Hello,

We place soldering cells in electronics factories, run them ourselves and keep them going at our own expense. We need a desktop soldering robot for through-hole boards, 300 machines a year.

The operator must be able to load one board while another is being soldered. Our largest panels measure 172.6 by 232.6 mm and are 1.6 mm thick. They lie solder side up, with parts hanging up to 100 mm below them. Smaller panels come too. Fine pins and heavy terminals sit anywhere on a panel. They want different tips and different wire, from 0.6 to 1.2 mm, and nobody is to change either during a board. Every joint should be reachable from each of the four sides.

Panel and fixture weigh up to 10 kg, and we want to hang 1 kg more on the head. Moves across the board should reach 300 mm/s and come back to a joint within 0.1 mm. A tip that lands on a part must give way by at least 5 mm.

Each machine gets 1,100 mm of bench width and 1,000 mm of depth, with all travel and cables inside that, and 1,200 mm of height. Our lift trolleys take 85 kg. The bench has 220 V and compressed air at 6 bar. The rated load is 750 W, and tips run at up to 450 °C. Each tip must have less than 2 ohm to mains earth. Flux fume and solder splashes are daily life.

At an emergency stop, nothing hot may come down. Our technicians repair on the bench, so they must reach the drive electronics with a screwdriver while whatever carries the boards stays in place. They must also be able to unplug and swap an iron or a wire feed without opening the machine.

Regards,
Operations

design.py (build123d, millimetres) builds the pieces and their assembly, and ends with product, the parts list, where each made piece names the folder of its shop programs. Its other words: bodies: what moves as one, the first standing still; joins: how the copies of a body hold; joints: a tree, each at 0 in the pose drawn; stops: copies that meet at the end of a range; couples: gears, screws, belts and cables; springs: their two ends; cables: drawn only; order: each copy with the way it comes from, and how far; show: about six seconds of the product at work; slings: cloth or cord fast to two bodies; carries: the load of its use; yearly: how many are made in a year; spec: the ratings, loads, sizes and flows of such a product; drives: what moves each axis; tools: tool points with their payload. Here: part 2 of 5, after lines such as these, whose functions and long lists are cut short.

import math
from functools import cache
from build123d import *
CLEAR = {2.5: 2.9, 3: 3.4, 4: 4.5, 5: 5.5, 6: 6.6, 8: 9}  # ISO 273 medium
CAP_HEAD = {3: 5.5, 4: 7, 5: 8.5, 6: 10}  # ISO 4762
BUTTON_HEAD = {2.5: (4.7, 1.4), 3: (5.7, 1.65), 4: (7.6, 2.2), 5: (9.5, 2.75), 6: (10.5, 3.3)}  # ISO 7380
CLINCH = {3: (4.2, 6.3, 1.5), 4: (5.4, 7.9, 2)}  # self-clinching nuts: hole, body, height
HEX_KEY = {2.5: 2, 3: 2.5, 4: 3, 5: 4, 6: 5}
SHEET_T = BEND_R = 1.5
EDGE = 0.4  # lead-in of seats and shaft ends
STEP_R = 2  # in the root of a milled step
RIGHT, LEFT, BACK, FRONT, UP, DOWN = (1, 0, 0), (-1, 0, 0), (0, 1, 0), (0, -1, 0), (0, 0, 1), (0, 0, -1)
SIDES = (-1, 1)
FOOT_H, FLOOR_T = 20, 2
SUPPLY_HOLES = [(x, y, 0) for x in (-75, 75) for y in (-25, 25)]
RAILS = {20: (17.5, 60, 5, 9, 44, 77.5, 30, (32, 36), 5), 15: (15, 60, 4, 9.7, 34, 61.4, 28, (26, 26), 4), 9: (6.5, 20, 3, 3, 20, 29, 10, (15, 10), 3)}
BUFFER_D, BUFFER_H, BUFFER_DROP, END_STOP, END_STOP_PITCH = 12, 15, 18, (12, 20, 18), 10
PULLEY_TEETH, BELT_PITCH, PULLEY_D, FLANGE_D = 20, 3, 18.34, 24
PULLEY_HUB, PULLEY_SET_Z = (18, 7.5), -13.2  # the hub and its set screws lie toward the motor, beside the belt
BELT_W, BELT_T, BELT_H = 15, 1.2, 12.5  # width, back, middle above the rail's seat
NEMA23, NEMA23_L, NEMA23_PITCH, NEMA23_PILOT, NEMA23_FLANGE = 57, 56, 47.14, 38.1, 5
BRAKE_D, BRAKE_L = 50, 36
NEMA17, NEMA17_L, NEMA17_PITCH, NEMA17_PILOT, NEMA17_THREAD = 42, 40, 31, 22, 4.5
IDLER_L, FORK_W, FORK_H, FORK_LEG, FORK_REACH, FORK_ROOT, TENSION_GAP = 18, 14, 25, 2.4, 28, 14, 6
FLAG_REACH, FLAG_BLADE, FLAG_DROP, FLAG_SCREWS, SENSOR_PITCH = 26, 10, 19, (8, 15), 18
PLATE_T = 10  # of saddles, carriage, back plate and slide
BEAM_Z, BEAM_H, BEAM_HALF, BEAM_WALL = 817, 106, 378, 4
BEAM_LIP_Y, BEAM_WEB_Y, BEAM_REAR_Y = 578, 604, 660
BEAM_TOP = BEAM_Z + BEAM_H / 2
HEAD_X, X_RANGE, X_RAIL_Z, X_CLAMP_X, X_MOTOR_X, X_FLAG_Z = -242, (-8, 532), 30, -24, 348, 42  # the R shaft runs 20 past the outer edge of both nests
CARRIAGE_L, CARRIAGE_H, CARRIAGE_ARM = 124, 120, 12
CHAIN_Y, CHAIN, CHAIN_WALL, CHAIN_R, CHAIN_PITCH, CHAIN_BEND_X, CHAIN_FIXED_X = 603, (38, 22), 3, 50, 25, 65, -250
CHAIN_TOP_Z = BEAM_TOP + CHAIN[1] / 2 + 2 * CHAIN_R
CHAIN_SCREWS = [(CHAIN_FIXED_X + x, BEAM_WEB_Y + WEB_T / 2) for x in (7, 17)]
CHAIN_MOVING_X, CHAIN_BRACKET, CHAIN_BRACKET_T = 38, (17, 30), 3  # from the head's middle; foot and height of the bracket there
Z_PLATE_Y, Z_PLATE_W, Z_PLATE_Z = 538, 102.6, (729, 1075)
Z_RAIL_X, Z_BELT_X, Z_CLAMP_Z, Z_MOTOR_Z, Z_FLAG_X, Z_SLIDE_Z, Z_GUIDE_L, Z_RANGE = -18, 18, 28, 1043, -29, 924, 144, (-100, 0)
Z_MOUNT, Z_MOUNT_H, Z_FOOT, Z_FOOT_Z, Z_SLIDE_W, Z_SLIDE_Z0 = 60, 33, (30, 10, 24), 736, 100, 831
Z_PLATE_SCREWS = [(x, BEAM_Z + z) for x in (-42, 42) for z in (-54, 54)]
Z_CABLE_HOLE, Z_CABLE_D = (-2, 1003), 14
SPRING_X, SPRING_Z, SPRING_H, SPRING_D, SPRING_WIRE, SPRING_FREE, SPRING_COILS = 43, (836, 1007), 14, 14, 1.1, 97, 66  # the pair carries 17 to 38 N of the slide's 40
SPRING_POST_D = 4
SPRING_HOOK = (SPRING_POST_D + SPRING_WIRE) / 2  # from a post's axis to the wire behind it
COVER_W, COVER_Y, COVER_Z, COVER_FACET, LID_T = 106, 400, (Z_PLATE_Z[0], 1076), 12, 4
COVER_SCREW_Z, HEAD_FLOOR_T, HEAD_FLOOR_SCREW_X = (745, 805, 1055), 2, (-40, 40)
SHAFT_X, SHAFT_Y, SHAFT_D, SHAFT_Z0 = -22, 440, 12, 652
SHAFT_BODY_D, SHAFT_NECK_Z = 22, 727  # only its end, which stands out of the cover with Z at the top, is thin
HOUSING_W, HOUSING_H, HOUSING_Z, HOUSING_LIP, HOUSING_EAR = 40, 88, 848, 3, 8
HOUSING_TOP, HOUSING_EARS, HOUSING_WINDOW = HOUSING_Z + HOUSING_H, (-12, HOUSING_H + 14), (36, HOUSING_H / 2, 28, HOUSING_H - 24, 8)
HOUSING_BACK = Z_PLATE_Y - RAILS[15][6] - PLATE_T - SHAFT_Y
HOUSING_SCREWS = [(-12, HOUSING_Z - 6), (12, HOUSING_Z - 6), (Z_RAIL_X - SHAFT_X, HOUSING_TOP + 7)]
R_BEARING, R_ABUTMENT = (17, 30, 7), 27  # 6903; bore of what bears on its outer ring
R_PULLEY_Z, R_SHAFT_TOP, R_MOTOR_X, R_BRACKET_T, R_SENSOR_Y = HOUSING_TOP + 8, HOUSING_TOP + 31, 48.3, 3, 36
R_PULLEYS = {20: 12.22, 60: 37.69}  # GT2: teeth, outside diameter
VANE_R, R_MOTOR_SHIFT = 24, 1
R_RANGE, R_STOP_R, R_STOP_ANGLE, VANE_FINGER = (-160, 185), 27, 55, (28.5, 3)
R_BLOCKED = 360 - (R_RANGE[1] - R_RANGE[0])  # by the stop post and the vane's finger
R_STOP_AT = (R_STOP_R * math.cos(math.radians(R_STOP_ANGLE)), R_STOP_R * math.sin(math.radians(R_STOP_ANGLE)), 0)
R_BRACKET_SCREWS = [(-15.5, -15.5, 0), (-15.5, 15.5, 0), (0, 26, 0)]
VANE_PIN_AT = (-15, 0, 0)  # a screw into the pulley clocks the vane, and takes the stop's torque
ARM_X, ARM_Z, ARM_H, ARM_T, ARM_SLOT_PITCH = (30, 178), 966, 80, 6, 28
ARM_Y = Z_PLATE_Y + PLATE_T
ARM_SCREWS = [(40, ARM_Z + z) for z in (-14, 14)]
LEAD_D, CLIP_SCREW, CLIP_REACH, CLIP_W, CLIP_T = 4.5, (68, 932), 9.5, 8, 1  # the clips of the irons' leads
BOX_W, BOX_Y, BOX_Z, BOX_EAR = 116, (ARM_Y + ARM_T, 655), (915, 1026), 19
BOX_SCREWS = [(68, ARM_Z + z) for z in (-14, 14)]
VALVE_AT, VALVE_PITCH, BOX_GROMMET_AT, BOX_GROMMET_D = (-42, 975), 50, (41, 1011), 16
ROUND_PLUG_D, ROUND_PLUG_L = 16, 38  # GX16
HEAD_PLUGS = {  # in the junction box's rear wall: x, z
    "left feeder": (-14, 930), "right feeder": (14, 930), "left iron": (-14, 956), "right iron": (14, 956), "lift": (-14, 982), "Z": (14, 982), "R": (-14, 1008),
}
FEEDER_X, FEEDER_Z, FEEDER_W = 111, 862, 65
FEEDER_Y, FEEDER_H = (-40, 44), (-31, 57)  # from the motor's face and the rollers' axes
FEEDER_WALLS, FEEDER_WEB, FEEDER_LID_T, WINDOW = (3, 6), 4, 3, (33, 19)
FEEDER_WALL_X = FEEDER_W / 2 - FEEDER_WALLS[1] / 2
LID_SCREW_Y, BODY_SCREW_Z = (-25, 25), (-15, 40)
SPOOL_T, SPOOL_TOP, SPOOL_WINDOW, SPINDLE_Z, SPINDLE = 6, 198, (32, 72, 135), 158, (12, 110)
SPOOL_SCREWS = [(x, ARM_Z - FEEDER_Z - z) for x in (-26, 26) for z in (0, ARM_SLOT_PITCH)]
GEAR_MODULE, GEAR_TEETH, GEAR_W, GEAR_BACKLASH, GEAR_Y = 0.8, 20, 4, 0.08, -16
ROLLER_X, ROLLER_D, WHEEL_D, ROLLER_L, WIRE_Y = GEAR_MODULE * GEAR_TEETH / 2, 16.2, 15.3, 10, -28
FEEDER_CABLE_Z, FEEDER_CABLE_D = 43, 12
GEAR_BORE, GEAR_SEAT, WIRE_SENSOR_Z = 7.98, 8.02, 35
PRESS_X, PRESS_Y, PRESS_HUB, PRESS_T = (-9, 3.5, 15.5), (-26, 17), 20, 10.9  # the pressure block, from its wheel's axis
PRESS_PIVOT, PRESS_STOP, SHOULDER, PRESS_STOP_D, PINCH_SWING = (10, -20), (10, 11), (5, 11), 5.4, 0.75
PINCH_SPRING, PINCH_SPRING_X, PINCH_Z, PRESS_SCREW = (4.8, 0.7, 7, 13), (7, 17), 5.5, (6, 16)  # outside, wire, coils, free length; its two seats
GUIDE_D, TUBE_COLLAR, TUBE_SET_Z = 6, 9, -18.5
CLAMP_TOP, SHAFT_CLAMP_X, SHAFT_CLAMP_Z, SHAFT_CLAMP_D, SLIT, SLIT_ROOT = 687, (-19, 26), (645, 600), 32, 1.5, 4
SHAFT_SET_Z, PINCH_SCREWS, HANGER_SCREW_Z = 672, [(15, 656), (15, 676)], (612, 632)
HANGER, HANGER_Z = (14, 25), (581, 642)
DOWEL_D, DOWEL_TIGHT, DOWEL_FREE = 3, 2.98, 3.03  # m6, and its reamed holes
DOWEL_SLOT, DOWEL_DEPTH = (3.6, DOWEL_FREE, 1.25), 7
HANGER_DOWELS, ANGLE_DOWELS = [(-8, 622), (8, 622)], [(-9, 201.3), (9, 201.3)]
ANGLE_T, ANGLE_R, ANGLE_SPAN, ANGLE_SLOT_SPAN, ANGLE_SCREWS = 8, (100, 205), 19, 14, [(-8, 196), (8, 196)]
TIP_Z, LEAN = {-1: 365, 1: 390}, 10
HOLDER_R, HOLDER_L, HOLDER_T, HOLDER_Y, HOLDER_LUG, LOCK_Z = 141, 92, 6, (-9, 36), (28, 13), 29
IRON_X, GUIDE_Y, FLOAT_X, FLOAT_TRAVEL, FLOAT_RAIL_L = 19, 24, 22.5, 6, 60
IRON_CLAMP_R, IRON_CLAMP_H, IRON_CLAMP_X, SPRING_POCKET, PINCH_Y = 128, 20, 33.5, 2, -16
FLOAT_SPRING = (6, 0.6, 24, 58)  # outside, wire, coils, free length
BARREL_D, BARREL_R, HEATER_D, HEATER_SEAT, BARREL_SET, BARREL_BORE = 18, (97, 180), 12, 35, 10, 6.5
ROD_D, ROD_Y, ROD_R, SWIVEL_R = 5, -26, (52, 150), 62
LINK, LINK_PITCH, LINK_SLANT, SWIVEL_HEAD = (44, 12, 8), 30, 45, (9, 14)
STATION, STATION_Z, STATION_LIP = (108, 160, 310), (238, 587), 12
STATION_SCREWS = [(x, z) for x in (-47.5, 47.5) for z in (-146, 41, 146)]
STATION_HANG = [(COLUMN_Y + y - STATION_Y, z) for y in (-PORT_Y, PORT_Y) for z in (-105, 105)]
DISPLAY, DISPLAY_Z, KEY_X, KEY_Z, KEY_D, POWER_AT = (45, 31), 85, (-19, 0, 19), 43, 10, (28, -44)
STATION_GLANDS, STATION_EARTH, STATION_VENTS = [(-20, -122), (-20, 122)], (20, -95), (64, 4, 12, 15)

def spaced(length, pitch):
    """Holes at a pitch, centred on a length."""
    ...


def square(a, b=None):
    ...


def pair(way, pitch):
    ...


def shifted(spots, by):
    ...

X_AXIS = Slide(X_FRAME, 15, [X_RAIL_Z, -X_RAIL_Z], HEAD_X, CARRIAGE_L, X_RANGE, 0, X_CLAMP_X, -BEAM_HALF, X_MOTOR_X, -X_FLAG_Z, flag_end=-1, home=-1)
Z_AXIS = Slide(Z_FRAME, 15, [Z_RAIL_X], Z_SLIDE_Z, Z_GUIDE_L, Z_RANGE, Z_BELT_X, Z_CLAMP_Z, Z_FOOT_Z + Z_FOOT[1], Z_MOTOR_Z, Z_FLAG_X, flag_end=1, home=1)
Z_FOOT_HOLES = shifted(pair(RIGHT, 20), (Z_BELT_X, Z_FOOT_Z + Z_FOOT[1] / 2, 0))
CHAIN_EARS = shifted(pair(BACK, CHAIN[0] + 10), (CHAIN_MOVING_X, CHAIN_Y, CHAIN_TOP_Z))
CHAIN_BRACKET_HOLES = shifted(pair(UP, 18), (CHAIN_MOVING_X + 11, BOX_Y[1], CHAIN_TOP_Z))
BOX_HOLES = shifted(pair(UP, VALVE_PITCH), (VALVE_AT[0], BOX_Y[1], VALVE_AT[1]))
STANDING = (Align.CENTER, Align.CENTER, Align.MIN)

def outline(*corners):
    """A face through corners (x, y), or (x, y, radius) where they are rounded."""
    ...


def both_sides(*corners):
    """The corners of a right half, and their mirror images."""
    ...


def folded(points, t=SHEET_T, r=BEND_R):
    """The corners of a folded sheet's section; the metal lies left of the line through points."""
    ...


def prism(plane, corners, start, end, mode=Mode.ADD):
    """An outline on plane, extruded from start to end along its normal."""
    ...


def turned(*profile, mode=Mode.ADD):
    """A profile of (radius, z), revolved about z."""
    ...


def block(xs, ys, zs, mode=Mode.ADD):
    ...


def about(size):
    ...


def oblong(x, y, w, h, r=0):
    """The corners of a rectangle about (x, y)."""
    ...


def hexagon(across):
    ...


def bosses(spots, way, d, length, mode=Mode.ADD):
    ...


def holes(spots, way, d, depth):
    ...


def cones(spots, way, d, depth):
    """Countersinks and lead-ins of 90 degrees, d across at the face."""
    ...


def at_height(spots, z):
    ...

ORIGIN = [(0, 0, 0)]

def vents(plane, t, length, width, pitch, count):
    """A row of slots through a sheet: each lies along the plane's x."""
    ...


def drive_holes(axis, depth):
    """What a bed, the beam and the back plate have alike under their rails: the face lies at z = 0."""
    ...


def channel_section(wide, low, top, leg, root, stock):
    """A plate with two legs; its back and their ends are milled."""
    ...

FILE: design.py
def carriage_section(stock=0):
    return channel_section(CARRIAGE_H, X_AXIS.height, BEAM_WEB_Y - ARM_Y, CARRIAGE_ARM, 0.5, stock)


@cache
def make_x_carriage():
    low, top, here = X_AXIS.height, BEAM_WEB_Y - ARM_Y, (0, -HEAD_X, 0)
    with BuildPart() as carriage:
        prism(Plane.XZ, carriage_section(), *about(CARRIAGE_L))
        holes(shifted(X_AXIS.block_holes + X_AXIS.clamp_holes, here), UP, CLEAR[4], PLATE_T)
        holes(at_height(shifted(X_AXIS.block_holes, here), low + PLATE_T), DOWN, 8, 4.5)
        holes(shifted(X_AXIS.flag_holes, here), BACK, 3, 9)
        holes([(BEAM_Z - z, x, top) for x, z in Z_PLATE_SCREWS], DOWN, 5, 14)
    return carriage.part


# ---------------------------------------------------------------- Z and R but for cover and shaft


@cache
def make_z_plate():
    with BuildPart() as plate:
        block(about(Z_PLATE_W), Z_PLATE_Z, (-PLATE_T, 0))
        drive_holes(Z_AXIS, PLATE_T)
        holes(at_height(Z_PLATE_SCREWS, 0), DOWN, CLEAR[5], PLATE_T)
        holes(Z_FOOT_HOLES, DOWN, CLEAR[4], PLATE_T)
        holes([(*Z_CABLE_HOLE, 0)], DOWN, Z_CABLE_D, PLATE_T)
        holes([(x, Z_PLATE_Z[0], -PLATE_T / 2) for x in HEAD_FLOOR_SCREW_X], BACK, 3, 9)
        for s in SIDES:
            holes([(s * x, z, 0) for x, z in ARM_SCREWS], DOWN, 5, PLATE_T)
            holes([(s * SPRING_X, SPRING_Z[1], 0)], DOWN, 4, PLATE_T)
            holes([(s * Z_PLATE_W / 2, z, -PLATE_T / 2) for z in COVER_SCREW_Z], (-s, 0, 0), 3, 9)
    return plate.part


@cache
def make_z_foot():
    with BuildPart() as foot:
        block(about(Z_FOOT[0]), about(Z_FOOT[1]), (0, Z_FOOT[2]))
        holes([(0, -Z_FOOT[1] / 2, BELT_H)], BACK, CLEAR[5], Z_FOOT[1])
        holes(pair(RIGHT, Z_FOOT_HOLES[1][0] - Z_FOOT_HOLES[0][0]), UP, 4, 11)
    return foot.part


@cache
def make_z_motor_mount():
    with BuildPart() as mount:
        with BuildSketch():
            RectangleRounded(Z_MOUNT, Z_MOUNT, 3)
        extrude(amount=Z_MOUNT_H)
        holes(ORIGIN, UP, NEMA23_PILOT + 0.1, Z_MOUNT_H)
        block(about(FLANGE_D + 2), (-Z_MOUNT, 0), (0, FORK_H), Mode.SUBTRACT)
        holes(square(NEMA23_PITCH), UP, CLEAR[4], Z_MOUNT_H)
    return mount.part


@cache
def make_z_slide():
    low, top = Z_AXIS.height, Z_AXIS.height + PLATE_T
    with BuildPart() as slide:
        block(about(Z_SLIDE_W), (Z_SLIDE_Z0, Z_SLIDE_Z + Z_GUIDE_L / 2), (low, top))
        holes(Z_AXIS.block_holes + Z_AXIS.clamp_holes, UP, CLEAR[4], PLATE_T)
        holes(at_height(Z_AXIS.block_holes, top), DOWN, 8, 4.5)
        holes([(SHAFT_X + x, z, top) for x, z in HOUSING_SCREWS], DOWN, 5, PLATE_T)
        holes([(s * SPRING_X, SPRING_Z[0], top) for s in SIDES], DOWN, 4, PLATE_T)
        holes(Z_AXIS.flag_holes, FRONT, 3, 9)
    return slide.part


@cache
def make_balance_spring():
    with BuildPart() as spring:
        length = SPRING_Z[1] - SPRING_Z[0] + 2 * SPRING_HOOK
        bosses(ORIGIN, UP, SPRING_D, length)
        holes(ORIGIN, UP, SPRING_D - 2 * SPRING_WIRE, length)
        holes([(0, -SPRING_D / 2, z) for z in (SPRING_HOOK, length - SPRING_HOOK)], BACK, SPRING_POST_D, SPRING_D)  # the eyes of its hooks
    return spring.part


@cache
def make_r_housing():
    front, ear = -HOUSING_W / 2, HOUSING_BACK - HOUSING_EAR
    with BuildPart() as housing:
        prism(Plane.YZ, [(front, 0), (ear, 0), (ear, HOUSING_EARS[0]), (HOUSING_BACK, HOUSING_EARS[0]), (HOUSING_BACK, HOUSING_EARS[1]), (ear, HOUSING_EARS[1]), (ear, HOUSING_H), (front, HOUSING_H)], *about(HOUSING_W))
        prism(Plane.YZ, oblong(*HOUSING_WINDOW), *about(HOUSING_W), Mode.SUBTRACT)
        top = [(0, 0, HOUSING_H)]
        holes(top, DOWN, R_BEARING[1], HOUSING_H - HOUSING_LIP)  # H7, for two bearings 6903
        cones(top, DOWN, R_BEARING[1] + 2 * EDGE, EDGE)
        holes(ORIGIN, UP, R_ABUTMENT, HOUSING_LIP)
        holes(at_height(R_BRACKET_SCREWS, HOUSING_H), DOWN, 3, 9)
        holes(at_height([R_STOP_AT], HOUSING_H), DOWN, 4, 10)
        holes([(x, ear, z - HOUSING_Z) for x, z in HOUSING_SCREWS], BACK, CLEAR[5], HOUSING_EAR)
    return housing.part


R_SPACER_L = HOUSING_H - HOUSING_LIP - 2 * R_BEARING[2] - 0.1


@cache
def make_r_spacer():
    outer = R_BEARING[1] / 2 - 0.1
    with BuildPart() as spacer:
        turned((R_ABUTMENT / 2 - 0.5, 0), (outer - EDGE, 0), (outer, EDGE), (outer, R_SPACER_L - EDGE), (outer - EDGE, R_SPACER_L), (R_ABUTMENT / 2 - 0.5, R_SPACER_L))
    return spacer.part


R_STEPS = [z - SHAFT_Z0 for z in (HOUSING_Z + HOUSING_LIP, HOUSING_TOP - 1, R_PULLEY_Z, R_SHAFT_TOP)]  # shoulder, thread, pulley seat, end
R_FLATS = [(SHAFT_SET_Z - SHAFT_Z0, SHAFT_D / 2 - 0.5), (R_STEPS[2] + 4.5, 3.5)]
R_FLAT_L, R_THREAD, R_TAPER_L, R_CENTRE_D = 8, (10, 0.75), 10, 3


@cache
def make_r_shaft():
    shoulder, thread, seat, end = R_STEPS
    r, body, journal, screw, stub, neck = SHAFT_D / 2 - 0.01, SHAFT_BODY_D / 2, R_BEARING[0] / 2, R_THREAD[0] / 2, 3.99, SHAFT_NECK_Z - SHAFT_Z0
    with BuildPart() as shaft:
        turned((0, R_CENTRE_D * math.sqrt(3) / 2), (R_CENTRE_D / 2, 0), (r - EDGE, 0), (r, EDGE), (r, neck), (body, neck + R_TAPER_L), (body, shoulder - 1), (body - 1, shoulder), (journal, shoulder), (journal, thread - EDGE), (journal - EDGE, thread),
               (screw, thread), (screw, seat - 0.6), (screw - 0.6, seat), (stub, seat), (stub, end - EDGE), (stub - EDGE, end), (0, end))
        for z, x in R_FLATS:
            block((-SHAFT_D, -x), about(SHAFT_D), (z - R_FLAT_L / 2, z + R_FLAT_L / 2), Mode.SUBTRACT)
        holes([(0, 0, end)], DOWN, 4, 11)
    return shaft.part


@cache
def make_r_motor_bracket():
    back = R_SENSOR_Y + R_BRACKET_T
    sensor = (0, back, R_SHAFT_TOP + 1 - HOUSING_TOP)
    with BuildPart() as bracket:
        prism(Plane.YZ, folded([(-NEMA17 / 2, 0), (back, 0), (back, sensor[2] + 11)], R_BRACKET_T, R_BRACKET_T), -NEMA17 / 2, R_MOTOR_X + NEMA17 / 2 + R_MOTOR_SHIFT)
        for spots, d in ((ORIGIN, NEMA17_PILOT + 0.4), (square(NEMA17_PITCH), CLEAR[3])):
            with BuildSketch(Pos(R_MOTOR_X, 0, 0)):  # the motor slides to tighten the belt
                with Locations(*spots):
                    SlotOverall(d + 2 * R_MOTOR_SHIFT, d)
            extrude(amount=R_BRACKET_T, mode=Mode.SUBTRACT)
        for spots, d in ((ORIGIN, R_ABUTMENT), (R_BRACKET_SCREWS, CLEAR[3]), ([R_STOP_AT], CLEAR[4])):
            holes(spots, UP, d, R_BRACKET_T)
        holes(shifted(pair(RIGHT, SENSOR_PITCH), sensor), FRONT, 3, R_BRACKET_T)
        holes([sensor], FRONT, 6, R_BRACKET_T)
    return bracket.part


@cache
def make_r_vane():
    """A sector that tells the sensor on which side of home the head stands; its finger meets the stop post before its far edge can reach the sensor."""
    edges = (90, 180, 90 - R_RANGE[0] + R_BLOCKED / 2)
    with BuildPart() as vane:
        with BuildSketch():
            Circle(VANE_R)
            Polygon((0, 0), *[(2 * VANE_R * math.cos(math.radians(a)), 2 * VANE_R * math.sin(math.radians(a))) for a in edges], align=None, mode=Mode.INTERSECT)
            Circle(VANE_R / 2)
            Rectangle(*VANE_FINGER, rotation=R_STOP_ANGLE - R_BLOCKED / 2 - R_RANGE[1], align=(Align.MIN, Align.CENTER))
        extrude(amount=SHEET_T)
        holes(ORIGIN, UP, CLEAR[4], SHEET_T)
        holes([VANE_PIN_AT], UP, CLEAR[3], SHEET_T)
    return vane.part


COVER_DEPTH = ARM_Y - 0.5 - COVER_Y
COVER_PLAN = [(-COVER_W / 2, COVER_DEPTH), (-COVER_W / 2, COVER_FACET), (COVER_FACET - COVER_W / 2, 0), (COVER_W / 2 - COVER_FACET, 0), (COVER_W / 2, COVER_FACET), (COVER_W / 2, COVER_DEPTH)]
COVER_R = 3


@cache
def make_head_cover():
    with BuildPart() as cover:
        prism(Plane.XY, folded(COVER_PLAN, r=COVER_R), 0, COVER_Z[1] - COVER_Z[0])
        holes([(-COVER_W / 2, Z_PLATE_Y + PLATE_T / 2 - COVER_Y, z - COVER_Z[0]) for z in COVER_SCREW_Z], RIGHT, CLEAR[3] + 0.4, COVER_W)
    return cover.part


LID_EDGE = 3


@cache
def make_head_lid():
    with BuildPart() as lid:
        prism(Plane.XY, [(*corner, COVER_R + SHEET_T) for corner in COVER_PLAN], 0, LID_T)
        fillet(lid.edges().group_by(Axis.Z)[-1], LID_EDGE)
    return lid.part


HEAD_FLOOR_HOLES = [(x, Z_PLATE_Y + PLATE_T / 2 - COVER_Y, -HEAD_FLOOR_T) for x in HEAD_FLOOR_SCREW_X]


@cache
def make_head_floor():  # keeps fingers from the Z belt
    with BuildPart() as floor:
        prism(Plane.XY, [(*corner, COVER_R + SHEET_T) for corner in COVER_PLAN], -HEAD_FLOOR_T, 0)
        holes([(SHAFT_X, SHAFT_Y - COVER_Y, 0)], DOWN, SHAFT_BODY_D + 2, HEAD_FLOOR_T)
        holes([(Z_BELT_X, Z_PLATE_Y - BELT_H - COVER_Y, 0)], DOWN, 6, HEAD_FLOOR_T)  # for the key, to the tension screw
        holes(HEAD_FLOOR_HOLES, UP, CLEAR[3], HEAD_FLOOR_T)
    return floor.part


# ---------------------------------------------------------------- feeders


@cache
def make_feeder_arm():
    with BuildPart() as arm:
        with BuildSketch(Plane.XZ):
            with Locations((sum(ARM_X) / 2, ARM_Z)):
                RectangleRounded(ARM_X[1] - ARM_X[0], ARM_H, 2)
            with Locations((ARM_X[1] - 62, ARM_Z)), GridLocations(0, ARM_SLOT_PITCH, 1, 3):
                SlotOverall(112, 5, mode=Mode.SUBTRACT)
        extrude(amount=ARM_T / 2, both=True)
        holes([(x, -ARM_T / 2, z) for x, z in ARM_SCREWS], BACK, CLEAR[5], ARM_T)
        holes([(x, -ARM_T / 2, z) for x, z in [*BOX_SCREWS, CLIP_SCREW]], BACK, 4, ARM_T)
    return arm.part


@cache
def make_junction_box():
    (front, rear), side, lid = BOX_Y, BOX_W / 2, BOX_W / 2 - SHEET_T - BEND_R
    top = BOX_Z[1] + SHEET_T + BEND_R
    with BuildPart() as box:
        prism(Plane.XY, folded([(side + BOX_EAR, front + SHEET_T), (side, front + SHEET_T), (side, rear), (-side, rear), (-side, front + SHEET_T), (-side - BOX_EAR, front + SHEET_T)]), *BOX_Z)
        prism(Plane.YZ, folded([(rear, BOX_Z[0]), (rear, top), (front - ARM_T + 0.5, top)]), -lid, lid)
        prism(Plane.YZ, oblong(CHAIN_Y, BOX_Z[0], CHAIN[0] + 20, 2 * (CHAIN_TOP_Z - BOX_Z[0]) + CHAIN[1] + 4, 3), side - SHEET_T, side, Mode.SUBTRACT)  # the carrier comes in here
        holes([(s * x, front, z) for s in SIDES for x, z in [*BOX_SCREWS, CLIP_SCREW]], BACK, CLEAR[4] + 0.5, SHEET_T)
        holes(BOX_HOLES, FRONT, CLINCH[3][0], SHEET_T)
        holes(CHAIN_BRACKET_HOLES, FRONT, CLEAR[3], SHEET_T)
        holes([(x, rear, z) for x, z in HEAD_PLUGS.values()], FRONT, ROUND_PLUG_D + 0.3, SHEET_T)
        holes([(BOX_GROMMET_AT[0], rear, BOX_GROMMET_AT[1])], FRONT, BOX_GROMMET_D, SHEET_T)
    return box.part


@cache
def make_carrier_bracket():
    (foot, high), t, x, wall = CHAIN_BRACKET, CHAIN_BRACKET_T, CHAIN_MOVING_X, BOX_Y[1] - SHEET_T
    with BuildPart() as bracket:
        prism(Plane.XY, folded([(x + foot, wall), (x - t, wall), (x - t, CHAIN_EARS[0][1] - 6)], t, t), CHAIN_TOP_Z - high / 2, CHAIN_TOP_Z + high / 2)
        prism(Plane.YZ, oblong(CHAIN_Y, CHAIN_TOP_Z, CHAIN[0] - CHAIN_WALL, CHAIN[1] - CHAIN_WALL, 2), x - t, x, Mode.SUBTRACT)
        holes(CHAIN_EARS, LEFT, 3, t)
        holes(CHAIN_BRACKET_HOLES, FRONT, 3, SHEET_T + t)
    return bracket.part


@cache
def make_spool_plate():
    wide, low, high = SPOOL_WINDOW
    bottom, face = FEEDER_H[0] - FEEDER_LID_T, -SPOOL_T / 2
    with BuildPart() as plate:
        with BuildSketch(Plane.XZ):
            with Locations((0, SPOOL_TOP - FEEDER_W / 2)):
                Circle(FEEDER_W / 2)
                Rectangle(FEEDER_W, SPOOL_TOP - FEEDER_W / 2 - bottom, align=(Align.CENTER, Align.MAX))
            with Locations((0, (low + high) / 2)):
                RectangleRounded(wide, high - low, 2, mode=Mode.SUBTRACT)
        extrude(amount=SPOOL_T / 2, both=True)
        holes([(x, face, z) for x, z in SPOOL_SCREWS], BACK, 4, SPOOL_T)
        holes([(FEEDER_WALL_X, face, z) for z in BODY_SCREW_Z], BACK, CLEAR[3], SPOOL_T)
        holes([(0, face, SPINDLE_Z)], BACK, CLEAR[5], SPOOL_T)
        holes([(0, face, FEEDER_CABLE_Z)], BACK, FEEDER_CABLE_D, SPOOL_T)
    return plate.part


@cache
def make_spool_spindle():
    r, length = SPINDLE[0] / 2, SPINDLE[1]
    with BuildPart() as spindle:
        turned((0, 0), (r - EDGE, 0), (r, EDGE), (r, length - 1), (r - 1, length), (0, length))
        holes(ORIGIN, UP, 5, 14)
        holes([(0, 0, length)], DOWN, 5, 14)  # for the washer behind which a spool hangs; its bore of 20 is lifted over it, and its weight on the spindle brakes it
    return spindle.part


WINDOW_Y, WINDOW_HALF = FEEDER_Y[0] + 1.7, FEEDER_W / 2 - 2.2


def feeder_section(side):
    """An H with two grooves for the window plate; its thick wall lies on that side."""
    front, rear = FEEDER_Y
    corners = []
    for s, wall in zip(SIDES, FEEDER_WALLS):
        inner, groove = FEEDER_W / 2 - wall, WINDOW_HALF + 0.3
        half = [(inner, -FEEDER_WEB, 1), (inner, WINDOW_Y + SHEET_T + 0.2), (groove, WINDOW_Y + SHEET_T + 0.2), (groove, WINDOW_Y - 0.2), (inner, WINDOW_Y - 0.2), (inner, front),
                (FEEDER_W / 2, front, 0.5), (FEEDER_W / 2, rear, 0.5), (inner, rear), (inner, 0, 0.4)]
        corners += [(side * s * x, *rest) for x, *rest in half[::s]]
    return outline(*corners)


def feeder_body(side):
    motor = (-side * ROLLER_X, 0, 0)
    with BuildPart() as body:
        extrude(Plane.XY.offset(FEEDER_H[0]) * feeder_section(side), amount=FEEDER_H[1] - FEEDER_H[0], dir=UP)
        holes([motor], FRONT, NEMA17_PILOT + 0.5, FEEDER_WEB)
        holes(shifted([(x, 0, z) for x, z, _ in square(NEMA17_PITCH)], motor), FRONT, CLEAR[3], FEEDER_WEB)
        holes([(side * (ROLLER_X + x), 0, side * z) for x, z in (PRESS_PIVOT, PRESS_STOP)], FRONT, 4, FEEDER_WEB)
        holes(shifted(pair(RIGHT, SENSOR_PITCH), (0, 0, WIRE_SENSOR_Z)), FRONT, 3, FEEDER_WEB)
        holes([(0, 0, WIRE_SENSOR_Z)], FRONT, 6, FEEDER_WEB)
        holes([(side * FEEDER_W / 2, -FEEDER_WEB - PINCH_Z, 0)], (-side, 0, 0), PRESS_SCREW[0], FEEDER_WALLS[1])
        holes([(side * FEEDER_WALL_X, FEEDER_Y[1], z) for z in BODY_SCREW_Z], FRONT, 3, 9)
        for z, way in zip(FEEDER_H, (UP, DOWN)):
            holes([(side * FEEDER_WALL_X, y, z) for y in LID_SCREW_Y], way, 3, 9)
    return body.part


@cache
def make_left_feeder_body():
    return feeder_body(-1)


@cache
def make_right_feeder_body():
    return feeder_body(1)

@cache
def make_feeder_window():
    with BuildPart() as window:
        with BuildSketch(Plane.XZ):
            with Locations((0, sum(FEEDER_H) / 2)):
                Rectangle(2 * WINDOW_HALF, FEEDER_H[1] - FEEDER_H[0] - 0.4)
            RectangleRounded(*WINDOW, 4, mode=Mode.SUBTRACT)
        extrude(amount=-SHEET_T)
    return window.part


@cache
def make_feeder_lid():
    front, rear, side = FEEDER_Y[0] - 1.5, FEEDER_Y[1] - 0.3, FEEDER_W / 2 + 1.5
    with BuildPart() as lid:
        prism(Plane.XY, both_sides((side, front, 1), (side, rear, 1)), *about(FEEDER_LID_T))
        holes([(FEEDER_WALL_X, y, -FEEDER_LID_T / 2) for y in LID_SCREW_Y], UP, CLEAR[3], FEEDER_LID_T)
        holes([(0, WIRE_Y, -FEEDER_LID_T / 2)], UP, GUIDE_D, FEEDER_LID_T)  # H7
    return lid.part


@cache
def make_inlet_guide():
    """Its bead springs out under the lid."""
    stem, under = GUIDE_D / 2 + 0.04, -FEEDER_LID_T - 0.1
    with BuildPart() as guide:
        turned((1.25, -8), (stem - EDGE, -8), (stem + 0.1, under - 0.6), (stem + 0.1, under - 0.2), (stem, under), (stem, 0), (6.5, 0), (6.5, 9), (4.5, 13), (3, 13), (1.25, 11.25))
    return guide.part


@cache
def make_outlet_guide():
    """The PTFE tube is pushed through it, up to the rollers, and held by a set screw."""
    seat, collar = GUIDE_D / 2 + 0.015, TUBE_COLLAR / 2
    with BuildPart() as guide:
        turned((1.55, -23), (collar - 0.5, -23), (collar, -22.5), (collar, -14), (2.75, -12), (2.75, -5), (4, -3), (4, 0), (seat, 0), (seat, 3), (2.6, 4), (2.6, 23), (1.55, 23))
        holes([(0, collar, TUBE_SET_Z)], FRONT, 3, collar)
    return guide.part


@cache
def make_feed_gear():
    pitch_r, pressure = GEAR_MODULE * GEAR_TEETH / 2, math.radians(20)
    base_r, tip_r, root_r = pitch_r * math.cos(pressure), pitch_r + GEAR_MODULE, pitch_r - 1.25 * GEAR_MODULE

    def flank(r, side):
        angle = math.acos(min(base_r / r, 1))
        half = (math.pi * GEAR_MODULE / 2 - GEAR_BACKLASH) / (2 * pitch_r) + math.tan(pressure) - pressure - math.tan(angle) + angle
        return (r * math.cos(half), side * r * math.sin(half))

    radii = [root_r - 0.2] + [base_r + (tip_r - base_r) * k / 4 for k in range(5)]
    with BuildPart() as gear:
        with BuildSketch():
            Circle(root_r)
            with PolarLocations(0, GEAR_TEETH):
                add(outline(*[flank(r, -1) for r in radii], *[flank(r, 1) for r in reversed(radii)]))
        extrude(amount=GEAR_W)
        holes(ORIGIN, UP, GEAR_BORE, GEAR_W)  # pressed on its roller or wheel, up to the hub
    return gear.part


ROLLER_HUB, ROLLER_SET_Z = (13, 6), 3
NIP_Z, ROLLER_RIM_Z, GROOVE_PITCH = (ROLLER_HUB[1] + ROLLER_L) / 2, 5, 2
WIRE_GROOVES = [(NIP_Z - GROOVE_PITCH, 15.8, 1.1), (NIP_Z, 15, 1.5)]  # middle, floor and width, for wire of 0.6 to 0.9 and of 1 to 1.2


@cache
def make_feed_roller():
    """Its two grooves take up the wire's size, so that the gears keep their centres: the nip is 0.45 to 0.71 in one, 0.85 to 1.11 in the other.

    Flush with the end of the motor's shaft, it has the deep groove in the wire's line. For thin wire it is set one groove further out on the shaft's flat.
    """
    seat, hub, rim = GEAR_SEAT / 2, ROLLER_HUB[0] / 2, ROLLER_D / 2
    with BuildPart() as roller:
        turned((0, -GEAR_W), (seat - EDGE, -GEAR_W), (seat, EDGE - GEAR_W), (seat, 0), (hub, 0), (hub, ROLLER_RIM_Z), (rim, ROLLER_RIM_Z), (rim, ROLLER_L), (0, ROLLER_L))
        for z, floor, width in WIRE_GROOVES:  # their floors are knurled
            turned(*oblong(rim, z, ROLLER_D - floor, width), mode=Mode.SUBTRACT)
        holes([(0, 0, -GEAR_W)], UP, 5.03, GEAR_W + ROLLER_L)
        holes([(-hub, 0, ROLLER_SET_Z)], RIGHT, 3, hub)
    return roller.part


AXLE_D, AXLE_L, AXLE_COLLAR = 5.005, 15, (6.4, 5.1)  # k5, for the bearings, which stop on the collar


@cache
def make_piercing_wheel():
    """Its knurled rim pricks the cored wire, and lets the flux breathe."""
    axle, hub, rim = AXLE_D / 2, ROLLER_HUB[0] / 2, WHEEL_D / 2
    collar, seat = AXLE_COLLAR[0] / 2, GEAR_SEAT / 2
    with BuildPart() as wheel:
        turned((0, -AXLE_L), (axle - EDGE, -AXLE_L), (axle, EDGE - AXLE_L), (axle, -AXLE_COLLAR[1]), (collar, -AXLE_COLLAR[1]), (collar, -GEAR_W),
               (seat - EDGE, -GEAR_W), (seat, EDGE - GEAR_W), (seat, 0), (hub, 0), (hub, ROLLER_HUB[1]), (rim, NIP_Z - 1), (rim, ROLLER_L), (0, ROLLER_L))
    return wheel.part


@cache
def make_pressure_block():
    """A lever on a shoulder screw. A spring presses its wheel on the wire with 15 to 17 N; the thumb screw sets that, and three turns back slacken it.

    A second shoulder screw, in a wide hole, stops it both ways, and keeps the gears' centres between 16 and 16.26.
    The mesh is set at assembly: with the lever shut, the motor's screws are tightened on a feeler of 0.25 between the two rims.
    """
    (inner, waist, outer), (low, high), hub = PRESS_X, PRESS_Y, PRESS_HUB / 2
    top = [(0, 0, PRESS_T)]
    with BuildPart() as pressure:
        prism(Plane.XY, [(inner, -hub, 2), (waist, -hub, 4), (waist, low, 2), (outer, low, 2), (outer, high, 2), (waist, high, 2), (waist, hub, 4), (inner, hub, 2)], 0, PRESS_T)
        holes(top, DOWN, 10.99, 10)  # for two bearings 685
        cones(top, DOWN, 11 + 2 * EDGE, EDGE + 0.1)
        holes(ORIGIN, UP, 9, PRESS_T)
        holes([(*PRESS_PIVOT, 0)], UP, SHOULDER[0] + 0.03, PRESS_T)
        holes([(PRESS_STOP[0] - (PRESS_STOP_D - SHOULDER[0]) / 2, PRESS_STOP[1], 0)], UP, PRESS_STOP_D, PRESS_T)
        holes([(outer, 0, PINCH_Z)], LEFT, PRESS_SCREW[0] + 0.5, outer - PINCH_SPRING_X[0])
    return pressure.part


@cache
def make_pinch_spring():
    length = PINCH_SPRING_X[1] - PINCH_SPRING_X[0]
    with BuildPart() as spring:
        bosses(ORIGIN, UP, PINCH_SPRING[0], length)
        holes(ORIGIN, UP, PINCH_SPRING[0] - 2 * PINCH_SPRING[1], length)
    return spring.part


# ---------------------------------------------------------------- head


GUIDE_SCREWS, GUIDE_T = [(12, 9), (20, 9)], 3


@cache
def make_shaft_clamp():
    (left, right), (under, bottom), half = SHAFT_CLAMP_X, SHAFT_CLAMP_Z, SHAFT_CLAMP_D / 2
    top = [(0, 0, CLAMP_TOP)]
    with BuildPart() as clamp:
        prism(Plane.XZ, [(left, bottom), (0, bottom), (0, under, STEP_R), (right, under, STEP_R), (right, CLAMP_TOP), (left, CLAMP_TOP, STEP_R)], -half, half)
        holes(top, DOWN, SHAFT_D, CLAMP_TOP - SHAFT_Z0)  # H7
        cones(top, DOWN, SHAFT_D + 2 * EDGE, EDGE)
        block((SLIT_ROOT, right), about(SLIT), (under - 3, CLAMP_TOP), Mode.SUBTRACT)
        holes([(x, -half, z) for x, z in PINCH_SCREWS], BACK, 4, half)
        holes([(x, half, z) for x, z in PINCH_SCREWS], FRONT, CLEAR[4], half)
        holes([(left, 0, SHAFT_SET_Z)], RIGHT, 4, -left)
        holes([(left, 0, z) for z in HANGER_SCREW_Z], RIGHT, CLEAR[4], -left)
        holes([(left, y, z) for y, z in HANGER_DOWELS], RIGHT, DOWEL_TIGHT, -left)
        holes([(x, -y, CLAMP_TOP) for x, y in GUIDE_SCREWS], DOWN, 3, 7)
    return clamp.part


@cache
def make_cable_guide():
    with BuildPart() as guide:
        with BuildSketch():
            add(outline(*oblong(26, -9, 38, 14, 3)))
            with Locations((34, -9)):
                SlotOverall(16, 5, mode=Mode.SUBTRACT)
        extrude(amount=GUIDE_T)
        holes([(x, -y, 0) for x, y in GUIDE_SCREWS], UP, CLEAR[3], GUIDE_T)
    return guide.part


def dowel_seats(x, dowels, depth):
    """A hole and a slot for two dowels at (y, z), which so go in whatever their distance is off; depth runs along x."""
    hole, slot = dowels
    holes([(x, *hole)], (depth, 0, 0), DOWEL_FREE, abs(depth))
    prism(Plane.YZ, oblong(*slot, *DOWEL_SLOT), *sorted((x, x + depth)), Mode.SUBTRACT)


HANGER_SEATS = [HANGER_DOWELS, [(y, TIP_Z[1] + z) for y, z in ANGLE_DOWELS]]


@cache
def make_hanger():
    with BuildPart() as hanger:
        block((0, HANGER[0]), about(HANGER[1]), HANGER_Z)
        holes([(0, 0, z) for z in HANGER_SCREW_Z], RIGHT, CLEAR[4], HANGER[0])
        holes([(0, y, TIP_Z[1] + z) for y, z in ANGLE_SCREWS], RIGHT, 4, HANGER[0])
        for dowels in HANGER_SEATS:
            dowel_seats(0, dowels, DOWEL_DEPTH)
    return hanger.part


@cache
def make_angle_plate():
    """A sector about the iron's tip, which stays in its place as the iron is tilted."""
    reach = 2 * ANGLE_R[1]
    with BuildPart() as plate:
        with BuildSketch(Plane.YZ) as sector:
            Circle(ANGLE_R[1])
            Circle(ANGLE_R[0], mode=Mode.SUBTRACT)
            Polygon((0, 0), *[(s * reach * math.tan(math.radians(ANGLE_SPAN)), reach) for s in (1, -1)], align=None, mode=Mode.INTERSECT)
            fillet(sector.vertices(), 4)
            for s in SIDES:
                SlotArc(Edge.make_circle(HOLDER_R + s * LOCK_Z, start_angle=90 - ANGLE_SLOT_SPAN, end_angle=90 + ANGLE_SLOT_SPAN), CLEAR[5] + 0.2, mode=Mode.SUBTRACT)
            with Locations((0, HOLDER_R)):
                SlotOverall(62, 26, mode=Mode.SUBTRACT)
        extrude(amount=ANGLE_T / 2, both=True)
        holes([(-ANGLE_T / 2, y, z) for y, z in ANGLE_SCREWS], RIGHT, CLEAR[4], ANGLE_T)
        holes([(-ANGLE_T / 2, y, z) for y, z in ANGLE_DOWELS], RIGHT, DOWEL_TIGHT, ANGLE_T)
    return plate.part


FLOAT_RAIL_HOLES = spaced(FLOAT_RAIL_L, RAILS[9][1])


@cache
def make_iron_holder():
    end = HOLDER_L / 2
    with BuildPart() as holder:
        block((0, HOLDER_T), HOLDER_Y, (-end, end))
        for zs in ((-end, HOLDER_T - end), (end - HOLDER_T, end)):
            block((0, HOLDER_LUG[0]), (HOLDER_LUG[1], HOLDER_Y[1]), zs)
        holes([(0, 0, s * LOCK_Z) for s in SIDES], RIGHT, 5, HOLDER_T)
        holes([(0, GUIDE_Y, z) for z in FLOAT_RAIL_HOLES], RIGHT, 3, HOLDER_T)
        holes([(FLOAT_X, GUIDE_Y, -end)], UP, 4, HOLDER_L)
    return holder.part


IRON_CLAMP_HOLES = [(IRON_CLAMP_X, GUIDE_Y + y, z) for y, z, _ in square(*RAILS[9][7])]
JAW_X, JAW_Y, IRON_CLAMP_SEAT = (IRON_X - 7, IRON_X + 7), ROD_Y - 6, HOLDER_T + RAILS[9][6]
IRON_CLAMP_PLAN = [(IRON_CLAMP_SEAT, HOLDER_Y[1]), (IRON_CLAMP_SEAT, 10.5, 3.5), (7, 10.5, 2), (7, -6, 2), (JAW_X[0], -11, 3.5), (JAW_X[0], JAW_Y, 2), (JAW_X[1], JAW_Y, 2), (JAW_X[1], -11, 3.5),
                   (IRON_CLAMP_X, -4, 2), (IRON_CLAMP_X, HOLDER_Y[1])]


@cache
def make_iron_clamp():
    half = IRON_CLAMP_H / 2
    with BuildPart() as clamp:
        prism(Plane.XY, IRON_CLAMP_PLAN, -half, half)
        holes([(IRON_X, 0, -half)], UP, BARREL_D, IRON_CLAMP_H)  # H7
        holes([(IRON_X, ROD_Y, -half)], UP, ROD_D, IRON_CLAMP_H)
        block((IRON_X - SLIT / 2, IRON_X + SLIT / 2), (JAW_Y, 0), (-half, half), Mode.SUBTRACT)
        for s in SIDES:
            holes([(FLOAT_X, GUIDE_Y, s * half)], (0, 0, -s), FLOAT_SPRING[0] + 0.6, SPRING_POCKET)
        holes(IRON_CLAMP_HOLES, LEFT, CLEAR[3], IRON_CLAMP_X - IRON_CLAMP_SEAT)
        holes([(JAW_X[1], PINCH_Y, 0)], LEFT, CLEAR[4], JAW_X[1] - IRON_X)
        holes([(JAW_X[0], PINCH_Y, 0)], RIGHT, 4, IRON_X - JAW_X[0])
    return clamp.part


FLOAT_SPRING_R = (IRON_CLAMP_R + IRON_CLAMP_H / 2 - SPRING_POCKET, HOLDER_R + HOLDER_L / 2 - HOLDER_T)


@cache
def make_iron_spring():
    length = FLOAT_SPRING_R[1] - FLOAT_SPRING_R[0]
    with BuildPart() as spring:
        bosses(ORIGIN, UP, FLOAT_SPRING[0], length)
        holes(ORIGIN, UP, FLOAT_SPRING[0] - 2 * FLOAT_SPRING[1], length)
    return spring.part


@cache
def make_iron_barrel():
    r, length, seat = BARREL_D / 2 - 0.01, BARREL_R[1] - BARREL_R[0], HEATER_D / 2
    with BuildPart() as barrel:
        turned((seat + EDGE, 0), (r - EDGE, 0), (r, EDGE), (r, length - 4), (r - 3, length), (BARREL_BORE / 2, length), (BARREL_BORE / 2, HEATER_SEAT), (seat, HEATER_SEAT), (seat, EDGE))
        holes([(0, -r, BARREL_SET)], BACK, 3, r)
    return barrel.part


@cache
def make_needle_rod():
    r, length = ROD_D / 2 - 0.01, ROD_R[1] - ROD_R[0]
    with BuildPart() as rod:
        turned((0, 0), (r - EDGE, 0), (r, EDGE), (r, length - EDGE), (r - EDGE, length), (0, length))
    return rod.part


SWIVEL_EYE = 5


@cache
def make_swivel_pin():
    r, head, length = ROD_D / 2 - 0.02, SWIVEL_HEAD[0] / 2, SWIVEL_HEAD[1]
    with BuildPart() as pin:
        turned((0, -LINK[2]), (r - EDGE, -LINK[2]), (r, EDGE - LINK[2]), (r, 0), (head, 0), (head, length - EDGE), (head - EDGE, length), (0, length))
        holes([(0, -head, SWIVEL_EYE)], BACK, ROD_D + 0.1, 2 * head)
        holes([(0, 0, length)], DOWN, 3, length - SWIVEL_EYE)
    return pin.part


@cache
def make_needle_link():
    with BuildPart() as link:
        with BuildSketch():
            RectangleRounded(LINK[1], LINK[0], 2.5)
        extrude(amount=LINK[2] / 2, both=True)
        holes(at_height(pair(BACK, LINK_PITCH) + ORIGIN, -LINK[2] / 2), UP, ROD_D, LINK[2])  # H7
        holes(shifted(pair(BACK, LINK_PITCH) + ORIGIN, (LINK[1] / 2, 0, 0)), LEFT, 3, LINK[1] / 2)
    return link.part


# ---------------------------------------------------------------- soldering stations


SHELL_Y = STATION[1] / 2 - SHEET_T


@cache
def make_station_shell():
    """Half a case; two meet in the middle."""
    side, top, bend = STATION[0] / 2, STATION[2] / 2, SHEET_T + BEND_R
    with BuildPart() as shell:
        prism(Plane.XY, folded([(side - STATION_LIP, -SHELL_Y), (side, -SHELL_Y), (side, SHELL_Y), (side - STATION_LIP, SHELL_Y)]), bend - top, top - bend)
        prism(Plane.XZ, folded([(0.2, -top), (side, -top), (side, top), (0.2, top)]), bend - SHELL_Y, SHELL_Y - bend)
        holes([(side, y, z) for y, z in STATION_HANG], LEFT, CLEAR[5], SHEET_T)
        holes([(side, y, z) for z, y, _ in SUPPLY_HOLES], LEFT, CLEAR[4], SHEET_T)
        holes([(x, -SHELL_Y, z) for x, z in STATION_SCREWS if x > 0], BACK, CLINCH[3][0], 2 * SHELL_Y)
    return shell.part


def station_panel():
    with BuildSketch() as panel:
        RectangleRounded(STATION[0], STATION[2], 1.5)
        with Locations(*STATION_SCREWS):
            Circle((CLEAR[3] + 0.4) / 2, mode=Mode.SUBTRACT)
    return Plane.XZ * panel.sketch


ROCKER_MINI_CUT = (12.9, 19.2)


@cache
def make_station_face():
    with BuildPart() as face:
        extrude(station_panel(), amount=SHEET_T)
        prism(Plane.XZ, oblong(0, DISPLAY_Z, *DISPLAY), 0, SHEET_T, Mode.SUBTRACT)
        prism(Plane.XZ, oblong(*POWER_AT, *ROCKER_MINI_CUT), 0, SHEET_T, Mode.SUBTRACT)
        holes([(x, 0, KEY_Z) for x in KEY_X], FRONT, KEY_D, SHEET_T)
        holes([(STATION_EARTH[0], 0, STATION_EARTH[1])], FRONT, 4, SHEET_T)  # for a clinch stud M4
    return face.part


@cache
def make_station_back():
    with BuildPart() as back:
        extrude(station_panel(), amount=SHEET_T)
        vents(Plane.XZ, SHEET_T, *STATION_VENTS)
        holes([(x, 0, z) for x, z in STATION_GLANDS], FRONT, 12.3, SHEET_T)
    return back.part


# ---------------------------------------------------------------- standard parts


def shank_and_socket(d, length, top, key, depth):
    turned((0, -length), (0.38 * d, -length), (d / 2, 0.12 * d - length), (d / 2, 0), (0, 0))
    prism(Plane.XY, hexagon(key), top - depth, top, Mode.SUBTRACT)


@cache
def cap_screw(d, length):
    r = CAP_HEAD[d] / 2
    with BuildPart() as screw:
        turned((0, 0), (r, 0), (r, 0.9 * d), (r - 0.08 * d, d), (0, d))
        shank_and_socket(d, length, d, HEX_KEY[d], 0.55 * d)
    return screw.part


@cache
def button_screw(d, length):
    across, high = BUTTON_HEAD[d]
    with BuildPart() as screw:
        turned((0, 0), (across / 2, 0), (across / 2, 0.15 * high), (0.455 * across, 0.4 * high), (0.42 * d, high), (0, high))
        shank_and_socket(d, length, high, 0.63 * d, 0.6 * high)
    return screw.part


@cache
def countersunk_screw(d, length):
    with BuildPart() as screw:
        turned((0, -0.62 * d), (d / 2, -0.62 * d), (1.12 * d, 0), (0, 0))
        shank_and_socket(d, length, 0, 2 * d / 3, 0.44 * d)
    return screw.part


@cache
def set_screw(d, length):
    with BuildPart() as screw:
        shank_and_socket(d, length, 0, d / 2, 0.39 * length)
    return screw.part


@cache
def thumb_screw(d, length, head, high):
    with BuildPart() as screw:
        turned((0, -length), (d / 2 - EDGE, -length), (d / 2, EDGE - length), (d / 2, 0), (head / 2 - 0.8, 0), (head / 2, 0.8), (head / 2, high - 0.8), (head / 2 - 0.8, high), (0, high))
    return screw.part


@cache
def nut(d, across, high):
    with BuildPart() as hexagonal:
        prism(Plane.XY, hexagon(across), 0, high)
        holes(ORIGIN, UP, d, high)
    return hexagonal.part


@cache
def ring(bore, outside, high):
    with BuildPart() as plain:
        turned((bore / 2, 0), (outside / 2, 0), (outside / 2, high), (bore / 2, high))
    return plain.part


@cache
def clinch_nut(d):
    hole, body, high = CLINCH[d]
    with BuildPart() as clinch:
        turned((d / 2, -0.9), (hole / 2, -0.9), (hole / 2, 0), (body / 2, 0), (body / 2, high), (d / 2, high))
    return clinch.part


@cache
def dowel(d, length):
    with BuildPart() as pin:
        turned((0, 0), (0.4 * d, 0), (d / 2, 0.1 * d), (d / 2, length - 0.1 * d), (0.4 * d, length), (0, length))
    return pin.part


@cache
def make_shoulder_screw():
    """Its shoulder stands on z = 0."""
    r, length = SHOULDER[0] / 2 - 0.01, SHOULDER[1]
    with BuildPart() as screw:
        turned((0, -6), (1.5, -6), (2, -5.5), (2, 0), (r, 0), (r, length), (4.5, length), (4.5, length + 4, 0.4), (0, length + 4))
        prism(Plane.XY, hexagon(2.5), length + 1.5, length + 4, Mode.SUBTRACT)
    return screw.part


@cache
def make_stud():
    with BuildPart() as stud:
        turned((0, 0), (2, 0), (2, 9.5), (1.55, 10), (0, 10))
    return stud.part


@cache
def make_lug():
    with BuildPart() as lug:
        bosses(ORIGIN, UP, 8, 0.8)
        block((0, 14), about(4), (0, 0.8))
        block((7, 14), about(4), (0, 3.5))
        holes(ORIGIN, UP, 4.3, 0.8)
    return lug.part


@cache
def make_grommet(hole, length):
    with BuildPart() as grommet:
        turned((hole / 2 - 1, -length), (hole / 2, -length), (hole / 2, 0), (hole / 2 + 2, 0), (hole / 2 + 2, 1.5), (hole / 2 - 1, 1.5))
    return grommet.part


CLIP_EYE = (CLIP_REACH, 0, LEAD_D / 2 + CLIP_T)


@cache
def make_lead_clip():
    with BuildPart() as clip:
        block((-CLIP_W / 2 - 1, CLIP_REACH), about(CLIP_W), (0, 2 * CLIP_T))
        eye = shifted([CLIP_EYE], (0, -CLIP_W / 2, 0))
        bosses(eye, BACK, LEAD_D + 2 * CLIP_T - 0.02, CLIP_W)
        holes(eye, BACK, LEAD_D, CLIP_W)
        holes(ORIGIN, UP, 4.3, 2 * CLIP_T)
    return clip.part


@cache
def make_station_foot():
    with BuildPart() as foot:
        turned((0, -6), (5, -6, 1), (6, 0), (0, 0))
    return foot.part


@cache
def make_gland():
    with BuildPart() as gland:
        turned((0, -8), (6, -8), (6, 5.5), (8.35, 5.5), (8.35, 16), (6, 22), (0, 22))
        prism(Plane.XY, hexagon(15), 0, 3.5)
        holes([(0, 0, -8)], UP, 7, 30)
    return gland.part


@cache
def make_foot():
    with BuildPart() as foot:
        turned((0, -FOOT_H), (17, -FOOT_H, 2), (20, 0), (4, 0), (4, 12), (0, 12))
    return foot.part


@cache
def make_buffer():
    with BuildPart() as buffer:
        turned((0, -6), (2, -6), (2, 0), (BUFFER_D / 2, 0), (BUFFER_D / 2, BUFFER_H, 1.5), (0, BUFFER_H))
    return buffer.part


@cache
def anchor_post(thread, high):
    with BuildPart() as post:
        turned((0, -thread), (SPRING_POST_D / 2, -thread), (SPRING_POST_D / 2, high - 1.5), (3, high - 1.5), (3, high), (0, high))
        prism(Plane.XY, hexagon(6), 0, 5)
    return post.part


# ---------------------------------------------------------------- bought units of the drives, to their catalogue sizes


def rail_section(size, gap=0):
    high, side, groove = RAILS[size][0], size / 2 + gap, 0.12 * size
    return both_sides((side, 0), (side, 0.3 * high), (side - groove, 0.42 * high), (side - groove, 0.62 * high), (side, 0.75 * high), (side, high + gap))


@cache
def profile_rail(size, length):
    high, pitch, screw, seat = RAILS[size][:4]
    spots = [(0, y, high) for y in spaced(length, pitch)]
    with BuildPart() as rail:
        prism(Plane.XZ, rail_section(size), *about(length))
        holes(spots, DOWN, CLEAR[screw] + 0.1, high)
        holes(spots, DOWN, CAP_HEAD[screw] + 0.5, high - seat)
    return rail.part


def block_depth(size):
    return {20: 6, 15: 5, 9: 3}[size]


@cache
def rail_block(size):
    high, _, _, _, wide, length, top, pattern, screw = RAILS[size]
    with BuildPart() as runner:
        prism(Plane.XZ, oblong(0, (top + 0.3 * high) / 2, wide, top - 0.3 * high, 0.6), *about(0.66 * length))
        block(about(wide - 1), about(length), (0.3 * high, top - 0.5))
        prism(Plane.XZ, rail_section(size, 0.04), *about(length), Mode.SUBTRACT)
        holes(at_height(square(*pattern), top), DOWN, screw, block_depth(size))
    return runner.part


@cache
def make_big_motor():
    half, notch = NEMA23 / 2, NEMA23_PITCH / 2 - 4.5
    with BuildPart() as motor:
        prism(Plane.XY, oblong(0, 0, NEMA23, NEMA23, 4), -NEMA23_FLANGE, 0)
        prism(Plane.XY, both_sides((notch, -half), (notch, -notch, 4), (half, -notch), (half, notch), (notch, notch, 4), (notch, half)), -NEMA23_L, -NEMA23_FLANGE)
        bosses(ORIGIN, UP, NEMA23_PILOT, 1.6)
        holes(square(NEMA23_PITCH), DOWN, 5, NEMA23_FLANGE)
        holes([(0, 0, 1.6)], DOWN, 8.06, 12)
        holes([(0, 0, -10)], DOWN, 38.3, 34)
    return motor.part


@cache
def make_brake_motor():
    with BuildPart() as motor:
        add(make_big_motor())
        bosses([(0, 0, -NEMA23_L)], DOWN, BRAKE_D, BRAKE_L)
    return motor.part


@cache
def motor_rotor(d, length, core_d, core_l):
    with BuildPart() as rotor:
        turned((0, -10.2 - core_l), (core_d / 2, -10.2 - core_l), (core_d / 2, -10.2), (d / 2, -10.2), (d / 2, length - EDGE), (d / 2 - EDGE, length), (0, length))
        block((-d, 0.5 - d / 2), about(d), (length - 20, length), Mode.SUBTRACT)
    return rotor.part


@cache
def make_small_motor():
    half = NEMA17 / 2
    with BuildPart() as motor:
        prism(Plane.XY, both_sides((half - 4, -half), (half, 4 - half), (half, half - 4), (half - 4, half)), -NEMA17_L, 0)
        bosses(ORIGIN, UP, NEMA17_PILOT, 2)
        holes(square(NEMA17_PITCH), DOWN, 3, NEMA17_THREAD)
        holes([(0, 0, 2)], DOWN, 5.06, 12)
        holes([(0, 0, -10)], DOWN, 26.3, 22)
    return motor.part


def grooves(teeth, outside, d, start, length):
    with Locations((0, 0, start)), PolarLocations(outside / 2 - 0.15 * d, teeth):
        Cylinder(d / 2, length, align=STANDING, mode=Mode.SUBTRACT)


@cache
def make_pulley():
    face, rim = BELT_W / 2 + 0.5, FLANGE_D / 2
    with BuildPart() as pulley:
        turned((4, -face - 1.5), (rim, -face - 1.5), (rim, -face), (PULLEY_D / 2, -face), (PULLEY_D / 2, face), (rim, face), (rim, face + 1.5), (4, face + 1.5))
        grooves(PULLEY_TEETH, PULLEY_D, 1.8, -face, 2 * face)
        bosses([(0, 0, -face - 1.5)], DOWN, *PULLEY_HUB)
        holes([(0, 0, -face - 1.5)], DOWN, 8, PULLEY_HUB[1])
        for way in (LEFT, FRONT):
            holes([(0, 0, PULLEY_SET_Z)], way, 4, rim)
    return pulley.part


@cache
def r_pulley(teeth, bore, hub, screw, pin=None):
    r, rim = R_PULLEYS[teeth] / 2, R_PULLEYS[teeth] / 2 + 2
    with BuildPart() as pulley:
        turned((bore / 2, 0), (hub / 2, 0), (hub / 2, 7.5), (rim, 7.5), (rim, 8), (r, 8), (r, 15), (rim, 15), (rim, 16), (bore / 2, 16))
        grooves(teeth, 2 * r, 1.15, 8, 7)
        holes([(0, 0, 4.5)], LEFT, screw, hub / 2)
        if pin:
            holes([pin], UP, 3, 16)
    return pulley.part


@cache
def belt(d0, d1, span, wide, thick):
    """The back of a belt round two wheels, span apart along y; its teeth are left out."""
    slant = math.asin((d0 - d1) / 2 / span)
    with BuildPart() as band:
        with BuildSketch():
            for more, mode in ((thick, Mode.ADD), (0, Mode.SUBTRACT)):
                wheels = [(0, d0 / 2 + more), (span, d1 / 2 + more)]
                add(outline(*both_sides(*[(r * math.cos(slant), y + r * math.sin(slant)) for y, r in wheels])), mode=mode)
                for y, r in wheels:
                    with Locations((0, y)):
                        Circle(r, mode=mode)
        extrude(amount=wide / 2, both=True)
    return band.part


@cache
def make_home_sensor():
    with BuildPart() as sensor:
        prism(Plane.XZ, both_sides((6.5, 0), (6.5, 16), (2.5, 16), (2.5, 7)), -3.5, 3.5)
        prism(Plane.XY, oblong(0, 0, 7, SENSOR_PITCH + 7, 2), 0, 3)
        holes(pair(BACK, SENSOR_PITCH), UP, CLEAR[3], 3)
    return sensor.part


@cache
def make_wire_sensor():
    with BuildPart() as sensor:
        block(about(SENSOR_PITCH + 8), (-3, 0), about(10))
        block(about(10), (WIRE_Y + FEEDER_WEB - 6, 0), about(10))
        holes(pair(RIGHT, SENSOR_PITCH), FRONT, CLEAR[3], 3)
        holes([(0, WIRE_Y + FEEDER_WEB, -5)], UP, 3, 10)
    return sensor.part


@cache
def make_cable_carrier():
    wide, high = CHAIN
    centre, moving = (CHAIN_BEND_X, CHAIN_TOP_Z - CHAIN_R), HEAD_X + CHAIN_MOVING_X
    side = Plane.XZ.offset(-CHAIN_Y)

    def band(half):
        low, top, r = centre[1] - CHAIN_R, CHAIN_TOP_Z, CHAIN_R
        with BuildSketch() as run:
            with Locations(centre):
                Circle(r + half)
                Circle(r - half, mode=Mode.SUBTRACT)
                Rectangle(2 * r, 4 * r, align=(Align.MAX, Align.CENTER), mode=Mode.SUBTRACT)
            for x, z in ((CHAIN_FIXED_X, low), (moving, top)):
                add(outline(*oblong((x + centre[0]) / 2, z, centre[0] - x, 2 * half)))
        return side * run.sketch

    links = [Pos(centre[0], CHAIN_Y, centre[1]) * Rot(0, angle, 0) * Pos(0, 0, CHAIN_R) for angle in range(15, 180, 30)]
    for x, z in ((CHAIN_FIXED_X, BEAM_TOP + high / 2), (moving, CHAIN_TOP_Z)):
        links += [Pos(centre[0] - (k + 0.5) * CHAIN_PITCH, CHAIN_Y, z) for k in range(int((centre[0] - x - 16) // CHAIN_PITCH))]
    with BuildPart() as carrier:
        extrude(band(high / 2), amount=wide / 2, both=True)
        block((moving, moving + 3), (CHAIN_Y - wide / 2 - 9, CHAIN_Y + wide / 2 + 9), (CHAIN_TOP_Z - high / 2, CHAIN_TOP_Z + high / 2))
        extrude(band(high / 2 - CHAIN_WALL), amount=wide / 2 - CHAIN_WALL, both=True, mode=Mode.SUBTRACT)
        with Locations(*links):  # gaps between the cross bars, and the joints of the side plates
            Box(12, wide - 2 * CHAIN_WALL, high + 4, mode=Mode.SUBTRACT)
            with GridLocations(0, wide, 1, 2):
                Box(1.2, 2, high + 4, mode=Mode.SUBTRACT)
            with Locations((0, 0, high / 2), (0, 0, -high / 2)):
                Box(2.5, wide, 4, mode=Mode.SUBTRACT)
        holes(shifted(CHAIN_EARS, (HEAD_X, 0, 0)), RIGHT, CLEAR[3], 3)
        holes(at_height(CHAIN_SCREWS, BEAM_TOP), UP, CLEAR[4], CHAIN_WALL)
        prism(Plane.XY, oblong(CHAIN_FIXED_X + 12, CHAIN_Y, 20, wide - 2 * CHAIN_WALL), BEAM_TOP + high / 2, BEAM_TOP + high, Mode.SUBTRACT)
    return carrier.part
